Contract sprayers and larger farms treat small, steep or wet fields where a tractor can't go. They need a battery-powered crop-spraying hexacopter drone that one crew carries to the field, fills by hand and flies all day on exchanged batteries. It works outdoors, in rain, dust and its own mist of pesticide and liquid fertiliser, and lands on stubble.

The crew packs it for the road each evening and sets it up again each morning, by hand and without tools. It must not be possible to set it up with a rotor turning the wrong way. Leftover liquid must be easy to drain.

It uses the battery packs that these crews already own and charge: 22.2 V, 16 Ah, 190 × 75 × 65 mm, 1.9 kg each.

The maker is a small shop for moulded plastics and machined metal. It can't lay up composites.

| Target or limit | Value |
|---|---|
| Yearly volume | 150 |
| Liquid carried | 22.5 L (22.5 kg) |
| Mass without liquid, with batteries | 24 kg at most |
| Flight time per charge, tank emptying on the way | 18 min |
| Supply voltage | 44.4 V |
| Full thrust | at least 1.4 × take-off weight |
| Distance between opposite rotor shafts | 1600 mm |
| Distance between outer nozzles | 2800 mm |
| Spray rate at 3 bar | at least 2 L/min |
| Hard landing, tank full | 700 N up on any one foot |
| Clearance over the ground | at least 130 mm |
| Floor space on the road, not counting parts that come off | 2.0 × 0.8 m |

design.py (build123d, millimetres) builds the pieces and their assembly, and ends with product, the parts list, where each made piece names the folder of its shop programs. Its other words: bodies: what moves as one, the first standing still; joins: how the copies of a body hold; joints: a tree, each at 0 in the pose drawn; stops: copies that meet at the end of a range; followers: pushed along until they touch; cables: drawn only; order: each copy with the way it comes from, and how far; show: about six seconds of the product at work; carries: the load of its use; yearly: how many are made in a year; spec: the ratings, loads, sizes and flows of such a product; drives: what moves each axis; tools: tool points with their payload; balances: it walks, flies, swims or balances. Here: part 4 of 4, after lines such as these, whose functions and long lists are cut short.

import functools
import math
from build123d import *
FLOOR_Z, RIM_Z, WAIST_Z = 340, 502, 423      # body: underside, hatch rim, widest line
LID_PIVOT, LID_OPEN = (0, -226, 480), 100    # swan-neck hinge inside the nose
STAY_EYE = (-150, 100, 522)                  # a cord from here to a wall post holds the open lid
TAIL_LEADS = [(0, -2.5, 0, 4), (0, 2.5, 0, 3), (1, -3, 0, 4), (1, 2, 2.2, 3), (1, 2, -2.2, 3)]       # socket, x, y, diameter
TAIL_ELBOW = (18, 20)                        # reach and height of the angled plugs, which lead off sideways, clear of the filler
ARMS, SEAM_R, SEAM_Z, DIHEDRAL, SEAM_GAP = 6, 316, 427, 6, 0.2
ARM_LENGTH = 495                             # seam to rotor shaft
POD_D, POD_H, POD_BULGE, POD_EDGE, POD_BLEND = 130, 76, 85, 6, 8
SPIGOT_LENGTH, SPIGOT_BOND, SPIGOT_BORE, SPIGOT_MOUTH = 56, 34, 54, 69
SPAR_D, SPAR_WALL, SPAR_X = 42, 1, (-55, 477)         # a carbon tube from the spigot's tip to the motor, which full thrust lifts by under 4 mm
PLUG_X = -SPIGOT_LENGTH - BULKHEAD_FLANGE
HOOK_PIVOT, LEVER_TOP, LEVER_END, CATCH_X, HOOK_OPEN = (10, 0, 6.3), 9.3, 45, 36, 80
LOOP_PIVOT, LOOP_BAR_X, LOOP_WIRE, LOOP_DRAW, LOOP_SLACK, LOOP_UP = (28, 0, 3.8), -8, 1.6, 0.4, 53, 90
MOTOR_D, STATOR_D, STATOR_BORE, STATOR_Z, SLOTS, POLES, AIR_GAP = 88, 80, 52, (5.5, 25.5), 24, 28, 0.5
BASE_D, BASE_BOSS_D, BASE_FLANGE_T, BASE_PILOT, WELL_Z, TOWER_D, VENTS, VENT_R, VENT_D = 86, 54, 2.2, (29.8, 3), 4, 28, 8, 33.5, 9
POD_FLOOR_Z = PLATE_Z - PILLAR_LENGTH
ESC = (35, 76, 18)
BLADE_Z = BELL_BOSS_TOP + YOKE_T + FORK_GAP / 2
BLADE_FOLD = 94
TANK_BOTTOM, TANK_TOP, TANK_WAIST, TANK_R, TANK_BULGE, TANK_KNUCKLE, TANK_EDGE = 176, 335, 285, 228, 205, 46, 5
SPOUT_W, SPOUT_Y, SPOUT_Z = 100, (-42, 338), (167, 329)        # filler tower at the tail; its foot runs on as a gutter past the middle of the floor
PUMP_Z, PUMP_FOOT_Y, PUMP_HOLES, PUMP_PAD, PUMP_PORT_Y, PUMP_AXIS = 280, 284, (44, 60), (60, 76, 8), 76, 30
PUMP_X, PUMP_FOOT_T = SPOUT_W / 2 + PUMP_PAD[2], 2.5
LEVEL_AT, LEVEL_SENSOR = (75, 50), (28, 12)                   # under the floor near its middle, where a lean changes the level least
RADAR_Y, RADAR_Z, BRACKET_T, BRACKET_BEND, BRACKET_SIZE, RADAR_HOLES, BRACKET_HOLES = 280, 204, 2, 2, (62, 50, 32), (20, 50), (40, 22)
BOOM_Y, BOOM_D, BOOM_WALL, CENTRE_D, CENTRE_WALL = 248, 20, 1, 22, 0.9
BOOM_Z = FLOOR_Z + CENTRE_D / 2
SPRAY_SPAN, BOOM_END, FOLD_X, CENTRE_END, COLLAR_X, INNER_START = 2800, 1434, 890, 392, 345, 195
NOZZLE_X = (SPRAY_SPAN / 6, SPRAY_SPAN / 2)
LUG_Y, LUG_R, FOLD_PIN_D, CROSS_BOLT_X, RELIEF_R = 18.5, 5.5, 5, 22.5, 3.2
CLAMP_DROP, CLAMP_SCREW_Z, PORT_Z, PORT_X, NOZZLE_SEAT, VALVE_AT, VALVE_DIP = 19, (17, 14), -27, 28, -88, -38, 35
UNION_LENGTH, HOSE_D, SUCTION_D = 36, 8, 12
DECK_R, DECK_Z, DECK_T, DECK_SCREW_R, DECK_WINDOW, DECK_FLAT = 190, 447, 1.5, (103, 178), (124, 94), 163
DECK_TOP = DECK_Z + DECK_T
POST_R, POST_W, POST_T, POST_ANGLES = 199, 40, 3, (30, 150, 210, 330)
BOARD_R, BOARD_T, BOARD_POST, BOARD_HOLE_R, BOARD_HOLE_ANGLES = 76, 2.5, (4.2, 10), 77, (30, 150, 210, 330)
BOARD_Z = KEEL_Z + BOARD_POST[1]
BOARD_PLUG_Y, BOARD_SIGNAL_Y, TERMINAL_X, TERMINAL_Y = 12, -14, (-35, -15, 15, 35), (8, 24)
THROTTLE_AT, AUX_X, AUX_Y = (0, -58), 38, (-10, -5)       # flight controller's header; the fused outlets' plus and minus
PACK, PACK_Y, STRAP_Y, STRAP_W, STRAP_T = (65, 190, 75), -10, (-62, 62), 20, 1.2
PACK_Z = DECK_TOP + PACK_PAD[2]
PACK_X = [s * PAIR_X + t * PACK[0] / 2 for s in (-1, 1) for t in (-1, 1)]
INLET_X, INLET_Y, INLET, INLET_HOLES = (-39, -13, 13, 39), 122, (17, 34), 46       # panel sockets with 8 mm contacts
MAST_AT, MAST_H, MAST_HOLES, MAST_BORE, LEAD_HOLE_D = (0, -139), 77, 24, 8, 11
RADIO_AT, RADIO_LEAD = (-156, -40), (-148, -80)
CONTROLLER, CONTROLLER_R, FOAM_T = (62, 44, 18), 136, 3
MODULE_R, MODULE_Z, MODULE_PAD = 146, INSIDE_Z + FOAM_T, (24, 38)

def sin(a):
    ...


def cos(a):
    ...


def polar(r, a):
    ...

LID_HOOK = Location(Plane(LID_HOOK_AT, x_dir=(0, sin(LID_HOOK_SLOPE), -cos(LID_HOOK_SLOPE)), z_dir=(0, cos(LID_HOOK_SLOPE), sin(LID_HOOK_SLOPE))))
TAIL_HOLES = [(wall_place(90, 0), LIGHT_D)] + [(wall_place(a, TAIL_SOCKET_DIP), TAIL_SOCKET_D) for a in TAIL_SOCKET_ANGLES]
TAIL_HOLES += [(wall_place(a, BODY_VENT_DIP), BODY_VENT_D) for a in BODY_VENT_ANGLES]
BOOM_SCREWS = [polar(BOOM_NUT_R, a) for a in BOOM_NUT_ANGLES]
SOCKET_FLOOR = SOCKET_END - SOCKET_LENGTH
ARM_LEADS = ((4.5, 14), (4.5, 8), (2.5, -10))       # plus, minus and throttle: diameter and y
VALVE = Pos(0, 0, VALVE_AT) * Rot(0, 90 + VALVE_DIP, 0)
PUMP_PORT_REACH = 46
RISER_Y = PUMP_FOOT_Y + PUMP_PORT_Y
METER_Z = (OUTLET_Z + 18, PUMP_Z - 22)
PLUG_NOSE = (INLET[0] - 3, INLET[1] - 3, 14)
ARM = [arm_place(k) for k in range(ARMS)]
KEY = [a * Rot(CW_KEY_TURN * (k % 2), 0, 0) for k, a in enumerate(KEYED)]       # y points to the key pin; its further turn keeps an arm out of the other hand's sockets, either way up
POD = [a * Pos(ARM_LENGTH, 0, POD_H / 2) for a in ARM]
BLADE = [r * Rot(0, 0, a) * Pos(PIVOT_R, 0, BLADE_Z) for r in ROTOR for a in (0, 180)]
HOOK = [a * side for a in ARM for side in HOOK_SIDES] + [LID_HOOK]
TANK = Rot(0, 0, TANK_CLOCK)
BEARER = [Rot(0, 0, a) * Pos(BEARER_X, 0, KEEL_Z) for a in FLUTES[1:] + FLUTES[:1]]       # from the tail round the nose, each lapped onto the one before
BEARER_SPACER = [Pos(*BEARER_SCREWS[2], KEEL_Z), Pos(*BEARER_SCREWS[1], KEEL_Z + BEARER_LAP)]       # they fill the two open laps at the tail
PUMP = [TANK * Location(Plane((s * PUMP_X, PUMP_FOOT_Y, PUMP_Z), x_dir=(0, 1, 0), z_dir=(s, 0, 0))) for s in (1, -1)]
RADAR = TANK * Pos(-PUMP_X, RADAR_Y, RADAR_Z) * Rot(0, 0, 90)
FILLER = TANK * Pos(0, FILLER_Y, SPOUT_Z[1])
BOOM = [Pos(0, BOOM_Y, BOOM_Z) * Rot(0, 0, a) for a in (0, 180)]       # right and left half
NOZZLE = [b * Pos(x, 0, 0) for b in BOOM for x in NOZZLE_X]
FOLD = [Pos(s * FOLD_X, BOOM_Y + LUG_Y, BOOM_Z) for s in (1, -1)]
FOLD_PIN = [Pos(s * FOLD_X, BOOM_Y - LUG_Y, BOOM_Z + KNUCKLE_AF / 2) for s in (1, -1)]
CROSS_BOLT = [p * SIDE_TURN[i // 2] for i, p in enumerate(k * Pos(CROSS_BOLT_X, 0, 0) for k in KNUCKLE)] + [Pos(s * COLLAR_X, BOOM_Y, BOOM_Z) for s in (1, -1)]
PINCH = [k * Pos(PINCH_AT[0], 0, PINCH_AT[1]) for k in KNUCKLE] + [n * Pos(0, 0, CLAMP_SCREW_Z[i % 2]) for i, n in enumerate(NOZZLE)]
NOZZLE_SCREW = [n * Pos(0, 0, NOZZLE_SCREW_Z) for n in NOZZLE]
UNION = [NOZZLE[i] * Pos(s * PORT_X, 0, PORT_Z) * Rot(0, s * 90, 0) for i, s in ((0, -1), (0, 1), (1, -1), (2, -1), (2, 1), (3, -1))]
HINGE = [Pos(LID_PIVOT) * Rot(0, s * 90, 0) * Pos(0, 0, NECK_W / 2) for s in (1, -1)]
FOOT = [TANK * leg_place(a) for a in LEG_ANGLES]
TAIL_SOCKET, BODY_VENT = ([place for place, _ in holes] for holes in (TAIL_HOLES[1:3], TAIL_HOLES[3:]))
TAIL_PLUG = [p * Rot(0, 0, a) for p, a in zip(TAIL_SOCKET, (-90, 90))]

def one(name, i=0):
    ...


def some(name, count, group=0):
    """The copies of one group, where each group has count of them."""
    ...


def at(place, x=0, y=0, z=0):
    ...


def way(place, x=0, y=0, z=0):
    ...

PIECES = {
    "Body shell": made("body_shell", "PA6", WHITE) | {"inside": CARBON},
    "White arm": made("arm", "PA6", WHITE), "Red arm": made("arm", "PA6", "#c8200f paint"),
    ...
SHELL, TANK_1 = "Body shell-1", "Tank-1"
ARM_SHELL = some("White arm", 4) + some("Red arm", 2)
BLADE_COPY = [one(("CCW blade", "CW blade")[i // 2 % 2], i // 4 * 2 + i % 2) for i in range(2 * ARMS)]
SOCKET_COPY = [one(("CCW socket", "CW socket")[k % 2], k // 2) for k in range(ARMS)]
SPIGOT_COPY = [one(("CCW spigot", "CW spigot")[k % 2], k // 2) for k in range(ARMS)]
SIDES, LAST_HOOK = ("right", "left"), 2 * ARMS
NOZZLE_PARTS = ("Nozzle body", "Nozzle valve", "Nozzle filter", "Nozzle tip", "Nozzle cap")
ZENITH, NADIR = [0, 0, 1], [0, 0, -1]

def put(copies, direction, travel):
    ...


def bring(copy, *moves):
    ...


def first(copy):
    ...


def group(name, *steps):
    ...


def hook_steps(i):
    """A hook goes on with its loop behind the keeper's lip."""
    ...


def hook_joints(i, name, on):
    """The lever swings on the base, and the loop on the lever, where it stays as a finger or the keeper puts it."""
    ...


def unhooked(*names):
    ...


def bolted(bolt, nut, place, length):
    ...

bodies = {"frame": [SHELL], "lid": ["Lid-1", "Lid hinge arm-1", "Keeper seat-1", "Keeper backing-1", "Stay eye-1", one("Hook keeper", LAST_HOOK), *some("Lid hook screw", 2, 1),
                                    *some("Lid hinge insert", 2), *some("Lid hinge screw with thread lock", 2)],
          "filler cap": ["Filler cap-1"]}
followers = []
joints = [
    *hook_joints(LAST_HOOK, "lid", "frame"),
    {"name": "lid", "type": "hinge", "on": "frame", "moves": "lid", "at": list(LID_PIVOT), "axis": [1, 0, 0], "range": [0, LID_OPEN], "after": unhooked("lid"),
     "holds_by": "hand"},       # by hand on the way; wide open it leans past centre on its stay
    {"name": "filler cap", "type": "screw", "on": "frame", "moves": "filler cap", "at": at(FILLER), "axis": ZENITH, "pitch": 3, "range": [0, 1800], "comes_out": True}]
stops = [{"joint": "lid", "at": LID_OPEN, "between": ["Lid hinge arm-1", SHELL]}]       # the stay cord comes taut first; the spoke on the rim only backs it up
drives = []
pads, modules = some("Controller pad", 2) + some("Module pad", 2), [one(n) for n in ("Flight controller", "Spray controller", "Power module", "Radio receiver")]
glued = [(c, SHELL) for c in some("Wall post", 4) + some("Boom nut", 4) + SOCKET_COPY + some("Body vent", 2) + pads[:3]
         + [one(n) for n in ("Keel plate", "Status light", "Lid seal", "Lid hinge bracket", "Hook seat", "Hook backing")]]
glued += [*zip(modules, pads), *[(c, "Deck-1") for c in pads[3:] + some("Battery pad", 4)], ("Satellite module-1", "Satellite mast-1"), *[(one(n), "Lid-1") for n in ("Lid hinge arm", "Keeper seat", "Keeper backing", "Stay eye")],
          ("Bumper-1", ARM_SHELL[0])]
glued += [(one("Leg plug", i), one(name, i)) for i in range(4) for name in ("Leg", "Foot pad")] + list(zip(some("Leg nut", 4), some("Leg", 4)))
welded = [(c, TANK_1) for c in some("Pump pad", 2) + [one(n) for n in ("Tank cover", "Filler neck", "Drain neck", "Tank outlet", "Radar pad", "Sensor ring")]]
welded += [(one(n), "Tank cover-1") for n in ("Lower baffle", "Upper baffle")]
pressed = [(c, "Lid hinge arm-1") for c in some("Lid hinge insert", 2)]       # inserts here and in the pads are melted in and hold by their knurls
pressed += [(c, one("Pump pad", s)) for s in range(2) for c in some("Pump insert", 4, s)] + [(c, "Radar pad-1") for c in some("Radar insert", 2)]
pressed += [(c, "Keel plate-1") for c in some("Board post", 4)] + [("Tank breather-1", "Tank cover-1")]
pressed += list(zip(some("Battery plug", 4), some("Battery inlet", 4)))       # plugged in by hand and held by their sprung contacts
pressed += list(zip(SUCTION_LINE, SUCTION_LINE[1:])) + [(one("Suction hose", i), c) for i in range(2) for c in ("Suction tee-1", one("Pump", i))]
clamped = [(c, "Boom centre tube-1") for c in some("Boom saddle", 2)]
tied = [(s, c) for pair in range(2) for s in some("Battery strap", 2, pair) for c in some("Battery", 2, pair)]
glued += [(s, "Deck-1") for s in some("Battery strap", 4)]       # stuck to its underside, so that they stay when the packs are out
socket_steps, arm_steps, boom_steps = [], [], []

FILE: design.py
for k in range(ARMS):
    n, shell, a = k + 1, ARM_SHELL[k], ARM[k]
    up, down, out, inward = way(a, z=1), way(a, z=-1), way(a, x=1), way(a, x=-1)
    own = functools.partial(one, i=k)
    hooks = (2 * k, 2 * k + 1)
    bodies[f"arm {n}"] = [shell, SPIGOT_COPY[k], *map(own, ("Spigot seal", "Arm plug", "Spar bulkhead", "Spar ring", "Spar", "Spar plug", "Motor mount", "Motor plate", "Pod floor", "Speed controller",
                                            "Motor base", "Motor stator", "Preload spring")),
                          *some("Hook base", 2, k), *some("Bearing outer ring", 2, k), *["Bumper-1"] * (k == 0),
                          *[c for name in ("Hook screw with thread lock", "Mount screw with thread lock", "Motor screw with thread lock", "Pod pillar", "Pod screw with thread lock") for c in some(name, 4, k)]]
    bodies[f"rotor {n}"] = [*map(own, ("Motor bell", "Motor magnet ring", "Motor shaft", "Bearing spacer", "Shaft retainer", "Shaft screw with thread lock", "Propeller hub", "Hub cap")),
                            *some("Bearing inner ring", 2, k), *some("Hub screw with thread lock", 4, k), *some("Blade washer", 4, k), *some("Blade bolt", 2, k), *some("Blade nut", 2, k)]
    hook_names = [f"arm {n} {side}" for side in ("top", "bottom")]
    joints.append({"name": f"arm {n}", "type": "slide", "on": "frame", "moves": f"arm {n}", "at": at(a), "axis": out, "range": [0, SPIGOT_LENGTH + 24], "comes_out": True,
                   "after": unhooked(*hook_names), "holds_by": [one("Hook loop", 2 * k), one("Hook keeper", 2 * k)]})
    joints.append({"name": f"rotor {n}", "type": "hinge", "on": f"arm {n}", "moves": f"rotor {n}", "at": at(POD[k], z=BLADE_Z), "axis": up})
    # 0.095 N m an ampere. Hover with the tank full takes 2.8 N m at 3150 rpm; full thrust 4.5 N m at 3950 rpm, which is all that 44.4 V gives under that load
    drives.append({"joint": f"rotor {n}", "by": [own("Motor stator"), own("Motor magnet ring")], "rated": 3, "peak": 4.5, "speed": 23700, "brake": False})
    for i, name in zip(hooks, hook_names):
        joints += hook_joints(i, name, f"arm {n}")
    for i, letter in zip(hooks, "ab"):
        bodies[f"blade {n}{letter}"] = [BLADE_COPY[i]]
        joints.append({"name": f"blade {n}{letter}", "type": "hinge", "on": f"rotor {n}", "moves": f"blade {n}{letter}", "at": at(BLADE[i]), "axis": up,
                       "range": [-BLADE_FOLD, BLADE_FOLD], "holds_by": [BLADE_COPY[i], one("Blade washer", 2 * i + 1)]})
    glued += [(own("Arm receptacle"), SOCKET_COPY[k]), (SPIGOT_COPY[k], shell), (own("Arm plug"), own("Spar bulkhead")),
              *[(own(seat), c) for seat in ("Spar bulkhead", "Spar ring") for c in (SPIGOT_COPY[k], own("Spar"))],
              (own("Spar"), own("Motor mount")), (own("Speed controller"), own("Pod floor")), (own("Motor stator"), own("Motor base")), (own("Motor magnet ring"), own("Motor bell")),
              (one("Bearing outer ring", 2 * k + 1), own("Motor base"))]
    pressed += [(own("Key pin"), SOCKET_COPY[k]), (own("Spar plug"), own("Spar")), (own("Motor shaft"), own("Motor bell")), (one("Bearing outer ring", 2 * k), own("Motor base"))]
    pressed += [(c, own("Motor shaft")) for c in some("Bearing inner ring", 2, k)]
    lower, upper = ([one("Bearing outer ring", i), one("Bearing inner ring", i)] for i in hooks)
    socket_steps += [group(f"socket {n}", first(SOCKET_COPY[k]), put(own("Key pin"), way(KEY[k], y=1), 10), put(own("Arm receptacle"), out, 90)), put(f"@socket {n}", out, 90),
                     bring(own("Rib"), (*polar(-76, 360 / ARMS * k), 0), (0, 0, 180)), put(some("Socket screw with thread lock", 2, k), out, 90)]
    for i in hooks:
        socket_steps += [put(one("Hook keeper", i), way(HOOK[i], z=1), 10), put(some("Keeper screw with thread lock", 2, i), way(HOOK[i], z=1), 12)]
    arm_steps += [group(
        f"arm {n}", first(shell),
        group(f"mount {n}", first(own("Motor mount")), put(own("Motor plate"), up, 10), put(some("Mount screw with thread lock", 4, k), up, 16)), put(f"@mount {n}", down, 80),
        group(f"spar {n}", first(SPIGOT_COPY[k]), put(own("Spigot seal"), inward, 60), put(own("Spar bulkhead"), inward, 15), put(own("Spar ring"), out, 15), put(own("Arm plug"), inward, 15),
              put(own("Spar"), out, 95), put(own("Spar plug"), out, 10)), put(f"@spar {n}", inward, SPAR_X[1] + 10),
        *[step for i in hooks for step in (hook_steps(i), put(some("Hook screw with thread lock", 2, i), way(HOOK[i], z=1), 20))],       # their screws clock the spigot before the glue sets
        # The upper bearing is pressed on by its inner ring and slides into its seat; the lower one is pressed home by both rings at once
        group(f"motor {n}", first(own("Motor base")), put(own("Motor stator"), up, 25), put(own("Preload spring"), up, 12),
              group(f"bell {n}", first(own("Motor bell")), put(own("Motor shaft"), up, 45), put(own("Motor magnet ring"), down, 10), put(upper, down, 30), put(own("Bearing spacer"), down, 25)),
              put(f"@bell {n}", up, 35), put(lower, down, 10), put(own("Shaft retainer"), down, 8), put(own("Shaft screw with thread lock"), down, 16)),
        put(f"@motor {n}", up, 15), put(some("Motor screw with thread lock", 4, k), down, 85), put(some("Pod pillar", 4, k), down, 80),
        group(f"pod floor {n}", first(own("Pod floor")), put(own("Speed controller"), up, 10)), put(f"@pod floor {n}", down, 30),
        put(some("Pod screw with thread lock", 4, k), down, 12),
        group(f"propeller {n}", first(own("Propeller hub")), put(some("Blade bolt", 2, k), down, 28), put([one("Blade washer", 2 * i) for i in hooks], up, 25),
              put([BLADE_COPY[i] for i in hooks], up, 25), put([one("Blade washer", 2 * i + 1) for i in hooks], up, 15), put(own("Hub cap"), up, 15), put(some("Blade nut", 2, k), up, 12)),
        put(f"@propeller {n}", up, 10), put(some("Hub screw with thread lock", 4, k), up, 26), *[put("Bumper-1", down, 10)] * (k == 0)),
        put(f"@arm {n}", out, 90)]

for s, side in enumerate(SIDES):
    b, sign = BOOM[s], 1 - 2 * s
    out, inward = way(b, x=1), way(b, x=-1)
    own = functools.partial(one, i=s)
    inner, outer = 2 * s, 2 * s + 1
    bodies[f"{side} boom tip"] = [*map(own, ("Boom outer tube", "Boom plug", "End clamp", "Blank plug")), one("Hose union", 3 * s + 2), one("Pinch screw", 4 + outer), one("Pinch nut", 4 + outer),
                                  *[one(name, outer) for name in ("Boom knuckle", "Nozzle screw", "Nozzle nut", "Cross bolt", "Cross nut", "Pinch screw", "Pinch nut", *NOZZLE_PARTS)]]
    bodies[f"{side} fold pin"] = [own("Fold pin")]
    joints += [{"name": f"{side} fold pin", "type": "slide", "on": "frame", "moves": f"{side} fold pin", "at": at(FOLD_PIN[s]), "axis": ZENITH, "range": [0, 36], "comes_out": True},
               {"name": f"{side} fold", "type": "hinge", "on": "frame", "moves": f"{side} boom tip", "at": at(FOLD[s]), "axis": [0, 0, sign], "range": [0, 180], "after": {f"{side} fold pin": 36},
                "holds_by": [own("Fold pin"), one("Boom knuckle", outer)]}]
    stops.append({"joint": f"{side} fold", "at": 180, "between": some("Boom knuckle", 2, s)})
    pressed.append((own("Boom plug"), own("Boom outer tube")))
    clamped += [(one("Boom knuckle", inner), own("Boom inner tube")), (one("Boom knuckle", outer), own("Boom outer tube")),
                (own("Nozzle clamp"), own("Boom inner tube")), (own("End clamp"), own("Boom outer tube"))]
    lengths = []
    for i, tube, slide, knuckle_way, unions in ((inner, "Boom inner tube", put(own("Nozzle clamp"), inward, 295), out, (3 * s, 3 * s + 1)),
                                                       (outer, "Boom outer tube", put(own("End clamp"), out, 60), inward, (3 * s + 2,))):
        lengths.append(group(
            f"{side} {tube}", first(own(tube)), slide, *bolted(one("Pinch screw", 4 + i), one("Pinch nut", 4 + i), PINCH[4 + i], 25),
            put(one("Boom knuckle", i), knuckle_way, 40), *bolted(one("Cross bolt", i), one("Cross nut", i), CROSS_BOLT[i], 40), *bolted(one("Pinch screw", i), one("Pinch nut", i), PINCH[i], 20),
            put(one("Nozzle body", i), NADIR, 12), *bolted(one("Nozzle screw", i), one("Nozzle nut", i), NOZZLE_SCREW[i], 25),
            put(one("Nozzle valve", i), way(NOZZLE[i] * VALVE, z=1), 15), put(one("Nozzle filter", i), NADIR, 26),
            put(one("Nozzle tip", i), NADIR, 5), put(one("Nozzle cap", i), NADIR, 32), *[put(one("Hose union", u), way(UNION[u], z=1), 12) for u in unions],
            *[put(own("Blank plug"), out, 12), put(own("Boom plug"), out, 12)] * (i == outer)))
    boom_steps += [put(own("Boom collar"), out, 70), lengths[0], put(f"@{side} Boom inner tube", out, 205),
                   *bolted(one("Cross bolt", 4 + s), one("Cross nut", 4 + s), CROSS_BOLT[4 + s], 40), lengths[1], put(f"@{side} Boom outer tube", out, 20),
                   put(own("Fold bolt"), ZENITH, 40), put(own("Fold nut"), NADIR, 14), put(own("Fold pin"), ZENITH, 36)]

hook_out, tail = way(LID_HOOK, z=1), way(TANK, y=1)
order = [
    first(SHELL),
    group("keel", first("Keel plate-1"), put(some("Board post", 4), NADIR, 14)), put("@keel", ZENITH, 170),
    *[bring(one("Wall post", i), (*polar(-14, a), 0), (0, 0, 170)) for i, a in enumerate(POST_ANGLES)],
    *[bring(one("Boom nut", i), (0, 0, 3), (-0.1 * x, -0.1 * y, 0), (0, 0, 170)) for i, (x, y) in enumerate(BOOM_SCREWS)],
    *[bring(copy, (0, 0, 10), (-0.15 * p.position.X, -0.15 * p.position.Y, 0), (0, 0, 170))
      for copy, p in (("Bearer spacer-1", BEARER_SPACER[0]), *zip(some("Tank bearer", 5), BEARER), ("Bearer spacer-2", BEARER_SPACER[1]))],
    put("Status light-1", way(TAIL_HOLES[0][0], z=1), 20), *[put(one("Body vent", i), way(p, z=1), 12) for i, p in enumerate(BODY_VENT)],
    *[step for i, p in enumerate(TAIL_SOCKET) for step in (put(one("Tail socket", i), way(p, z=1), 16), bring(one("Tail nut", i), way(p, z=-70), (0, 0, 110)))],
    *socket_steps, put(some("Keel screw with thread lock", 2 * ARMS), NADIR, 14), put(some("Bearer screw with thread lock", ARMS), NADIR, 26),
    bring("Hook backing-1", way(LID_HOOK, z=-25), (0, -50, 0), (0, 0, 70)),
    put("Distribution board-1", ZENITH, 160), put(some("Board screw with thread lock", 4), ZENITH, 160), put(pads[:3], ZENITH, 170), put(modules[:3], ZENITH, 170),
    put("Lid seal-1", ZENITH, 40),
    group("lid hinge", first("Lid hinge arm-1"), *[put(one("Lid hinge insert", i), way(h, z=1), 10) for i, h in enumerate(HINGE)], put("Lid hinge bracket-1", [0, -1, 0], 20),
          *[put(one("Lid hinge screw with thread lock", i), way(h, z=1), 16) for i, h in enumerate(HINGE)]),
    bring("@lid hinge", (0, 60, 0), (0, 0, 100)),
    # The inlets come with their leads; these are bolted to the board through the deck's window once the deck is down
    group("deck", first("Deck-1"), put(some("Battery inlet", 4), NADIR, 20), put(some("Inlet screw with thread lock", 8), ZENITH, 20), put(pads[3], ZENITH, 10), put(modules[3], ZENITH, 10),
          put("Deck grommet-1", ZENITH, 10), put("Satellite mast-1", ZENITH, 10), put(some("Mast screw", 2), NADIR, 12), put("Satellite module-1", ZENITH, 10)),
    put("@deck", ZENITH, 125), put(some("Deck screw with thread lock", 2 * ARMS), ZENITH, 120), put(some("Battery pad", 4), ZENITH, 120),
    put("Boom plate-1", NADIR, 20), put(some("Boom plate screw with thread lock", 4), NADIR, 16),
    group("boom", first("Boom centre tube-1"), *boom_steps), put("@boom", [0, 1, 0], 120),
    *[bring(one("Boom saddle", s), (0, 0, 24), (60 - 120 * s, 0, 0)) for s in range(2)], put(some("Saddle screw with thread lock", 4), ZENITH, 30),
    group("tank", first(TANK_1), put("Filler neck-1", ZENITH, 10), put("Drain neck-1", NADIR, 10), put("Sensor ring-1", NADIR, 10), put("Level sensor-1", NADIR, 14), put(some("Sensor screw", 2), NADIR, 14),
          group("outlet", first("Tank outlet-1"), put("Pick-up tube-1", way(TANK, y=-1), 14)), put("@outlet", tail, SPOUT_Y[1]), bring("Suction foot-1", way(TANK, y=-14), (0, 0, 175)),
          group("cover", first("Tank cover-1"), put("Upper baffle-1", NADIR, 10), put("Lower baffle-1", NADIR, 160), put("Tank breather-1", ZENITH, 8)), put("@cover", ZENITH, 160),
          *[step for i in range(4) for step in (group(f"leg {i + 1}", first(one("Leg", i)), put(one("Leg nut", i), ZENITH, 24), put(one("Leg plug", i), way(FOOT[i], z=-1), 36), put(one("Foot pad", i), NADIR, 5)),
                                                put(f"@leg {i + 1}", NADIR, 170))],
          put(some("Tank sleeve", 5), ZENITH, 15), put(some("Leg cap", 4), ZENITH, 10), put(some("Leg screw with thread lock", 8), ZENITH, 16),       # the caps clock the legs' nuts before the glue sets
          put("Filler sieve-1", ZENITH, 75), put("Filler cap-1", ZENITH, 18), put("Drain cap-1", NADIR, 12),
          put("Filter head-1", tail, 14), put("Filter bowl-1", NADIR, 10), put("Flow meter-1", ZENITH, 14), put("Suction tee-1", ZENITH, 14),
          put("Radar pad-1", way(RADAR, y=1), 10), put(some("Radar insert", 2), way(RADAR, y=1), 12),
          group("radar", first("Radar bracket-1"), put("Height radar-1", NADIR, 10), put(some("Radar screw with thread lock", 2), ZENITH, 40)), put("@radar", way(RADAR, y=1), 30),
          put(some("Bracket screw with thread lock", 2), way(RADAR, y=1), 60),
          *[step for s, p in enumerate(PUMP) for step in (put(one("Pump pad", s), way(p, z=1), 10), put(some("Pump insert", 4, s), way(p, z=1), 12), put(one("Suction hose", s), way(p, z=1), 40),
                                                          put(one("Pump", s), way(p, z=1), 30), put(some("Pump washer", 4, s), way(p, z=1), 60), put(some("Pump screw with thread lock", 4, s), way(p, z=1), 60))]),
    put("@tank", NADIR, 60), put(some("Tank washer", 5), NADIR, 150), put(some("Tank screw with thread lock", 5), NADIR, 180),
    *[put(one("Tail plug", i), way(p, z=1), 12) for i, p in enumerate(TAIL_SOCKET)],
    *[put(c, ZENITH, 110) for c in some("Battery", 4)], {"put": some("Battery strap", 4), "in_place": "threaded"}, put(some("Battery plug", 4), ZENITH, 110),
    group("lid", first("Lid-1"), put("Stay eye-1", NADIR, 50), bring("Keeper backing-1", way(LID_HOOK, z=-15), (0, 0, -40)), put("Keeper seat-1", hook_out, 10), put(one("Hook keeper", LAST_HOOK), hook_out, 10), put(some("Lid hook screw", 2, 1), hook_out, 18)), put("@lid", ZENITH, 60),
    put("Hook seat-1", hook_out, 10), hook_steps(LAST_HOOK), put(some("Lid hook screw", 2), hook_out, 24),
    *arm_steps]


def cable(d, finish, body, place, start, end, *points):
    """A run through points in place's frame; it leaves along start and arrives along end. body: one for all points, or one each."""
    spots = [Vector(p) for p in points]
    middle = [((b - a).normalized() + (c - b).normalized()).normalized() for a, b, c in zip(spots, spots[1:], spots[2:])]
    owners = [body] * len(spots) if isinstance(body, str) else body
    return {"d": d, "finish": finish, "through": [[o, at(place, *p), way(place, *w)] for o, p, w in zip(owners, spots, [Vector(start).normalized(), *middle, Vector(end).normalized()])]}


def on_tank(x, y, z):
    return at(TANK, x, y, z)


def module(angle, r, y, z):
    return at(Rot(0, 0, angle), r, y, z)


# Rails and leads:
#   44.4 V, 135 A in hover, 290 A at full thrust: two strings of two packs (1 with 3, 2 with 4), 145 A each -> 150 A plugs and inlets -> 8 AWG pairs -> the board's studs, M8 for each pole and M5 for the links.
#     A bolt-on 150 A fuse makes the series link of each string. Unplugging isolates it all.
#   44.4 V, 48 A peak each: 60 A fuse -> board's XT60 -> 12 AWG pair -> arm plug -> speed controller -> three phase leads -> stator. No brakes; the controllers sense back-EMF, so no encoders.
#   44.4 V, 2 A, fused: board -> spray controller -> tail sockets and plugs -> both pumps (48 V 40 W each), height radar (12 V), flow meter and level sensor (5 V).
#   44.4 V, fused: board -> power module -> 9 V 2 A -> flight controller -> satellite module and spray controller (CAN), status light, radio receiver (5 V).
#   Throttle: flight controller ports 1 to 6 -> board -> arm plugs -> speed controllers. The stop is on the remote.
RED, DARK, GREY, HOSE, HERE = "red rubber", "black rubber", "grey rubber", "#dfe3e8 plastic", Pos()
X, Y, Z = Vector(1, 0, 0), Vector(0, 1, 0), Vector(0, 0, 1)
BOARD_TOP = BOARD_Z + BOARD_T
cables = []
for k in range(ARMS):
    for (d, y), finish, y0 in zip(ARM_LEADS, (RED, DARK, GREY), (BOARD_PLUG_Y + 3.6, BOARD_PLUG_Y - 3.6, BOARD_SIGNAL_Y)):
        cables.append(cable(d, finish, "frame", Rot(0, 0, 360 / ARMS * k), X, way(ARM[0], x=1), (BOARD_R - 2, y0, BOARD_TOP + 3), (125, y0, 368), (175, y0, 394), (205, y, 412), at(ARM[0], SOCKET_FLOOR - 12, y)))
        cables.append(cable(d, finish, f"arm {k + 1}", ARM[k], X, -Z, (PLUG_X + 10, y, 0), (200, y, 0), (SPAR_X[1] - 30, y, 0), (SPAR_X[1] - 5, y, 0), (SPAR_X[1] + 1, y, 0),
                            (ARM_LENGTH, y, POD_H / 2 + POD_FLOOR_Z + ESC[2] - 1)))
    for y0, x, y in ((-8, 1, -1.7), (0, -2, 0), (8, 1, 1.7)):
        cables.append(cable(3, DARK, f"arm {k + 1}", POD[k], X, Z, (ESC[0] / 2, y0, POD_FLOOR_Z + 9), (VENT_R + x, y0, POD_FLOOR_Z + 27), (VENT_R + 1 + x, y, -20), (VENT_R + 1 + x, y, -7), (VENT_R + 1 + x, y, STATOR_Z[0] - 2.5)))
for i, (pack_x, x) in enumerate(zip(PACK_X, INLET_X)):
    for finish, s in ((RED, 1), (DARK, -1)):
        terminal, row = TERMINAL_X[i // 2 * 2 + (s > 0)], i % 2
        cables.append(cable(6.5, finish, "frame", HERE, Y, -Z, (0.7 * pack_x + 4 * s, PACK_Y + PACK[1] / 2, PACK_Z + 63 + 6 * s), (x, INLET_Y + 8 * s, DECK_TOP + PLUG_NOSE[2] + 20)))
        cables.append(cable(6.5, finish, "frame", HERE, -Z, -Y - Z, (x, INLET_Y + 8 * s, DECK_Z - 12), (0.8 * x + 4 * s, INLET_Y - 20 + 4 * s, 404 - 8 * row - 4 * s),
                            (terminal, 52, 392 - 12 * row), (terminal, TERMINAL_Y[row], BOARD_TOP + 7)))
PORTS_Y, PORTS_Z = CONTROLLER[1] / 2 - 2 - CONTROLLER_R, MODULE_Z + CONTROLLER[2] / 2
cables += [
    cable(4, GREY, "frame", HERE, Y, -Z, (0, PORTS_Y, PORTS_Z), (0, -92, 368), (0, -72, 380), (*THROTTLE_AT, BOARD_TOP + 3)),
    cable(3, DARK, "frame", HERE, Y, way(Rot(0, 0, 210), x=1), (-18, PORTS_Y, PORTS_Z), (-26, -90, 372), (-58, -62, 380), (-92, -62, 362), module(210, MODULE_R - 14, 8, 351)),
    cable(3, DARK, "frame", HERE, Y, Y, (-10, PORTS_Y, PORTS_Z), (-18, -86, 380), (-62, -66, 392), (-118, -80, 402), (*RADIO_LEAD, DECK_Z - 10), (*RADIO_LEAD, DECK_TOP + 3),
          (RADIO_AT[0] + 6, RADIO_AT[1] - 25, DECK_TOP + 14)),
    cable(3, DARK, "frame", HERE, Y, way(Rot(0, 0, 30), x=1), (8, PORTS_Y, PORTS_Z), (16, -84, 380), (56, -10, 390), (88, 36, 372), module(30, MODULE_R - 24, -14, 353)),
    cable(3, DARK, "frame", HERE, Y, Z, (16, PORTS_Y, PORTS_Z), (18, -100, 368), (14, -106, 394), (*MAST_AT, DECK_Z - 16), (*MAST_AT, DECK_Z), (*MAST_AT, DECK_TOP + MAST_H)),
    cable(3, DARK, "frame", HERE, Y, Y, (-5, PORTS_Y, PORTS_Z), (-6, -80, 388), (0, 40, 376), (0, 120, 372), (0, 186, 390), (0, 212, 412), at(TAIL_HOLES[0][0], z=-14)),
    *[cable(2.5, finish, "frame", HERE, Z, way(Rot(0, 0, angle), x=1), (s * AUX_X, pin, BOARD_TOP + 3), module(angle, 60, -20 * (s > 0) + s * y, 380), module(angle, 98, s * y, 366), module(angle, MODULE_R - reach, s * y, 352))
      for s, angle, reach in ((1, 30, 24), (-1, 210, 14)) for finish, pin, y in zip((RED, DARK), AUX_Y, (-3, 3))]]

for (i, x, y, d), (z, lane, last, outside) in zip(TAIL_LEADS, (
        (354, 140, -Z, [(95, 259, 370), (128, 268, 342), on_tank(PUMP_X + PUMP_AXIS, 290, PUMP_Z + 23)]),
        (359, 134, way(TANK, y=-1), [(98, 265, 366), (146, 266, 340), on_tank(122, 270, 270), on_tank(100, 230, 180), on_tank(LEVEL_AT[0], 130, TANK_BOTTOM - 9),
                                      on_tank(LEVEL_AT[0], LEVEL_AT[1] + LEVEL_SENSOR[0] / 2, TANK_BOTTOM - 10)]),
        (354, 128, -Z, [(-86, 272, 375), (-85, 303, 364), (-47, 314, 339), on_tank(-PUMP_X - PUMP_AXIS, 290, PUMP_Z + 23)]),
        (359, 126, way(TANK, y=-1), [(-80, 267, 366), (-90, 281, 345), on_tank(-124, 300, 285), on_tank(-116, 330, 222), on_tank(-100, 334, 200), on_tank(-92, RADAR_Y + 32, RADAR_Z - 8)]),
        (363, 130, way(TANK, x=1), [(-78, 265, 363), (-86, 284, 342), on_tank(-124, 314, 295), on_tank(-116, 322, 250), on_tank(-70, 352, 234), on_tank(-17, RISER_Y + 3, sum(METER_Z) / 2)]))):
    socket_place = TAIL_SOCKET[i]
    cables.append(cable(d, DARK, "frame", HERE, way(Rot(0, 0, 30), y=1), way(socket_place, z=1), module(30, lane, 35, z), module(60, lane - 4, 0, z + 2), module(78 + 12 * i, lane + 20, 0, z + 26),
                        at(socket_place, x, y, -40), at(socket_place, x, y, -12)))
    cables.append(cable(d, DARK, "frame", HERE, way(TAIL_PLUG[i], x=1), last, at(TAIL_PLUG[i], TAIL_ELBOW[0], y, TAIL_ELBOW[1] + x), *outside))
POST_TOP, HANGING = (*polar(POST_R + POST_T / 2, POST_ANGLES[1]), RIM_Z - 13), Vector(0, cos(44), sin(44))
cables.append(cable(2, "white plastic", ["frame", "lid", "lid"], HERE, -Y + X / 2, HANGING, POST_TOP, Vector(STAY_EYE) - HANGING * 92, STAY_EYE))       # the lid's stay, a polyester cord 520 long; under the shut lid its slack lies on the deck
HOSE_Z, MOUTH = BOOM_Z + PORT_Z, PORT_X + UNION_LENGTH - 12
for s, side in enumerate(SIDES):
    sign = 1 - 2 * s
    sag = [(250, 308, 309)] if s == 0 else [(-150, 366, 282), (-240, 306, 305)]
    cables.append(cable(HOSE_D, HOSE, "frame", HERE, way(PUMP[s], z=1), sign * X, at(PUMP[s], PUMP_PORT_Y, 0, PUMP_AXIS + PUMP_PORT_REACH - 12), *sag,
                        (sign * 375, BOOM_Y, HOSE_Z), (sign * (NOZZLE_X[0] - MOUTH), BOOM_Y, HOSE_Z)))
    run = [(NOZZLE_X[0] + MOUTH, 0, 0), (570, 0, 0), (720, 4, -1), (FOLD_X - 10, LUG_Y, -6), (955, 2, -3), (1040, -19, 30), (1135, -17, 45), (1230, -17, 26), (1305, -1, 1), (NOZZLE_X[1] - MOUTH, 0, 0)]
    cables.append(cable(HOSE_D, HOSE, ["frame"] * 4 + [f"{side} boom tip"] * 6, HERE, sign * X, sign * X, *[(sign * x, BOOM_Y + y, HOSE_Z + z) for x, y, z in run]))


def spin(turns):
    return {f"rotor {k + 1}": 360 * turns * (1 - 2 * (k % 2)) for k in range(ARMS)}


def both(joint, value):
    return {f"{side} {joint}": value for side in SIDES}


product = {
    "name": "Crop-spraying hexacopter drone, 1600 mm wheelbase, 22.5 L",
    "yearly": 150,
    "pieces": PIECES,
    "bodies": bodies,
    "joins": [[a, b, how] for how, pairs in (("glue", glued), ("press", pressed), ("clamp", clamped), ("tie", tied), ("weld", welded)) for a, b in pairs],
    "joints": joints,
    "stops": stops,
    "followers": followers,
    "drives": drives,
    "tools": [{"on": TANK_1, "at": [0, 0, (TANK_BOTTOM + TANK_TOP) / 2], "payload_kg": 22.5}],
    "balances": True,
    "carries": [{"on": [TANK_1], "newtons": 221}],
    "cables": cables,
    "order": order,
    "show": [{"move": {"lid hook": HOOK_OPEN, "lid loop": LOOP_SLACK} | both("fold pin", 36), "seconds": 0.4},
             {"move": {"lid loop": LOOP_UP}, "seconds": 0.2},
             {"move": {"lid": LID_OPEN} | both("fold", 150), "seconds": 1.1},
             {"move": {"lid": 0} | both("fold", 0), "seconds": 1.1},
             {"move": {"lid loop": LOOP_SLACK}, "seconds": 0.2},
             {"move": {"lid hook": 0, "lid loop": 0} | both("fold pin", 0), "seconds": 0.4},
             {"move": spin(1), "seconds": 1},
             {"move": spin(9), "seconds": 3, "steady": True}],
    # The watts are the mean of a flight in which the tank empties; hovering with it full takes 5800
    "spec": {"grams": 24000, "volts": 44.4, "watts": 4000, "run_hours": 0.3, "use": "aircraft, outdoor, wet", "rpm": 3800,
             "flows": [{"of": "water", "bar": 0.1, "in": at(FILLER, z=8), "out": at(p, PUMP_PORT_Y, 0, PUMP_AXIS + PUMP_PORT_REACH - 9), "bore": 5} for p in PUMP]
             + [{"of": "water", "bar": 3, "in": at(UNION[0], z=UNION_LENGTH - 4), "out": at(NOZZLE[0], z=NOZZLE_SEAT - 13), "bore": 3}],
             "loads": [{"on": one("Motor base", k), "newtons": 128, "way": way(ARM[k], z=1)} for k in range(ARMS)]},
}
